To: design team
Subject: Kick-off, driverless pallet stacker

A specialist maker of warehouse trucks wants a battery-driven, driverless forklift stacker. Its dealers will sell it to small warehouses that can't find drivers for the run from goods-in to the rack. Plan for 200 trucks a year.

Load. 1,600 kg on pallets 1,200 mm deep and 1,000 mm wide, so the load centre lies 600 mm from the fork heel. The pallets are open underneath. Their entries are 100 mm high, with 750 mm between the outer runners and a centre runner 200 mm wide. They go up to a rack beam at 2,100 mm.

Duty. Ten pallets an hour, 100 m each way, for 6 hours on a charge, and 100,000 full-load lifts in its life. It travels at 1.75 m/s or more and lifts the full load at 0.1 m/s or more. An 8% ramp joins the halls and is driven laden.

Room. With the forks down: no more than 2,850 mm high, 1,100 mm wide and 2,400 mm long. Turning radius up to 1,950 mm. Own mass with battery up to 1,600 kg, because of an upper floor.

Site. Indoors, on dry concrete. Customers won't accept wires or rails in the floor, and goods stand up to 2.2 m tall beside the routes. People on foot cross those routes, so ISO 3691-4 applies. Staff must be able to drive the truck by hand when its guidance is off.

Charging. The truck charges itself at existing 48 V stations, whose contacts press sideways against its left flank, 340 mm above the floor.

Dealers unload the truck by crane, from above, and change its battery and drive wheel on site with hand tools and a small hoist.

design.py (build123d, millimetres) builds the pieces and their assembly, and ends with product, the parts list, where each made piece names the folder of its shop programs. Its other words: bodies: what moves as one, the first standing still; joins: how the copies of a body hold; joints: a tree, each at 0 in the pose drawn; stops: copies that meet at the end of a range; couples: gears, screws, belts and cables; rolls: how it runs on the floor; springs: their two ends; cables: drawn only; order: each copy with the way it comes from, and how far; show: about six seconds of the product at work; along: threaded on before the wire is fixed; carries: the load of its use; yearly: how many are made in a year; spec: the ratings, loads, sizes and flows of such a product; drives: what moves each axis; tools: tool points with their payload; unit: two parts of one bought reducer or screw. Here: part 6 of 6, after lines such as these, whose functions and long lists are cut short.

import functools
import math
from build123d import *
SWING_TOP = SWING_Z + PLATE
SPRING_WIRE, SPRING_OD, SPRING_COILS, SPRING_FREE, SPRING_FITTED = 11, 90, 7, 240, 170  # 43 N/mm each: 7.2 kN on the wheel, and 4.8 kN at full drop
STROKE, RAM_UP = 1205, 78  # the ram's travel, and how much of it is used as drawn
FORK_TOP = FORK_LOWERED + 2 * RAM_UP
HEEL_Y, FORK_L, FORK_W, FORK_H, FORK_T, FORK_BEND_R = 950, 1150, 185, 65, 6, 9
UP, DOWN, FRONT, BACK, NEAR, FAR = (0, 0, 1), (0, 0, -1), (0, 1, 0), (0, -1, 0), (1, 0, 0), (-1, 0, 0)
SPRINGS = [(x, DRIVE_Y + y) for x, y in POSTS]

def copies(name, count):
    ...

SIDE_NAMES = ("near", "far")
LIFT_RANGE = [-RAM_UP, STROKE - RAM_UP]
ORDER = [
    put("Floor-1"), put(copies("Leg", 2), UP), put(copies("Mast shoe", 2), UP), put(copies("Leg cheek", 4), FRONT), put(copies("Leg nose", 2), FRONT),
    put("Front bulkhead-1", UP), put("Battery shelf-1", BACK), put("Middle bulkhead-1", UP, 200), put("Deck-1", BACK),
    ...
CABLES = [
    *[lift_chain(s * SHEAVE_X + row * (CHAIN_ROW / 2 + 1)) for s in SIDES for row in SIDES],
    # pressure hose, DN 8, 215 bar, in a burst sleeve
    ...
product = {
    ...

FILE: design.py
    "springs": [{"copy": f"Suspension spring-{k}", "from": ["suspension", [x, y, SWING_TOP]], "to": ["frame", [x, y, SWING_TOP + SPRING_FITTED]]} for k, (x, y) in enumerate(SPRINGS, 1)],
    "rolls": {"along": FRONT, "driven_by": "traction", "wheels": [["traction", "Drive wheel tread-1"], *[[f"{side} castor wheel", f"Castor tread-{k}"] for k, side in enumerate(SIDE_NAMES, 1)],
                                                                 *[[f"load wheel {k}", f"Load wheel tread-{k}"] for k in range(1, 5)]]},
    "drives": [
        {"joint": "traction", "by": ["Traction stator-1", "Traction rotor-1"], "rated": 160, "peak": 430, "speed": 990, "brake": True},  # 8.7 N m x 20 x 0.92; 2 m/s
        {"joint": "steering", "by": ["Steering servo-1", "Steering output-1"], "rated": 165, "peak": 450, "speed": 90},  # 1.27 N m x 30 x 5 x 0.87
        {"joint": "inner mast", "by": ["Cylinder barrel-1", "Cylinder rod-1"], "rated": 41800, "peak": 44300, "speed": 85, "brake": True},  # 56 bore at 170 and 180 bar; 85 mm/s empty, 58 laden; the brake is the check valve
    ],
    "tools": [{"on": "Fork shell-1", "at": [0, HEEL_Y + 600, FORK_TOP], "payload_kg": 1600}],
    "carries": [{"on": copies("Fork shell", 2), "newtons": 15700}],
    "cables": CABLES,
    "order": ORDER,
    "show": [
        {"move": {"inner mast": -RAM_UP}, "seconds": 0.5},
        {"move": {"traction": 400}, "seconds": 1.2},
        {"light": True, "seconds": 0.2},
        {"move": {"inner mast": 0}, "seconds": 0.5},
        {"move": {"steering": 90}, "seconds": 0.6},
        {"move": {"steering": 0}, "seconds": 0.6},
        {"move": {"inner mast": LIFT_RANGE[1]}, "seconds": 2},
        {"move": {"inner mast": 0, "traction": 0}, "seconds": 1.8},
    ],
    "spec": {"size": [2120, 960, 2560], "grams": 1420000, "volts": 48, "run_hours": 6},
}
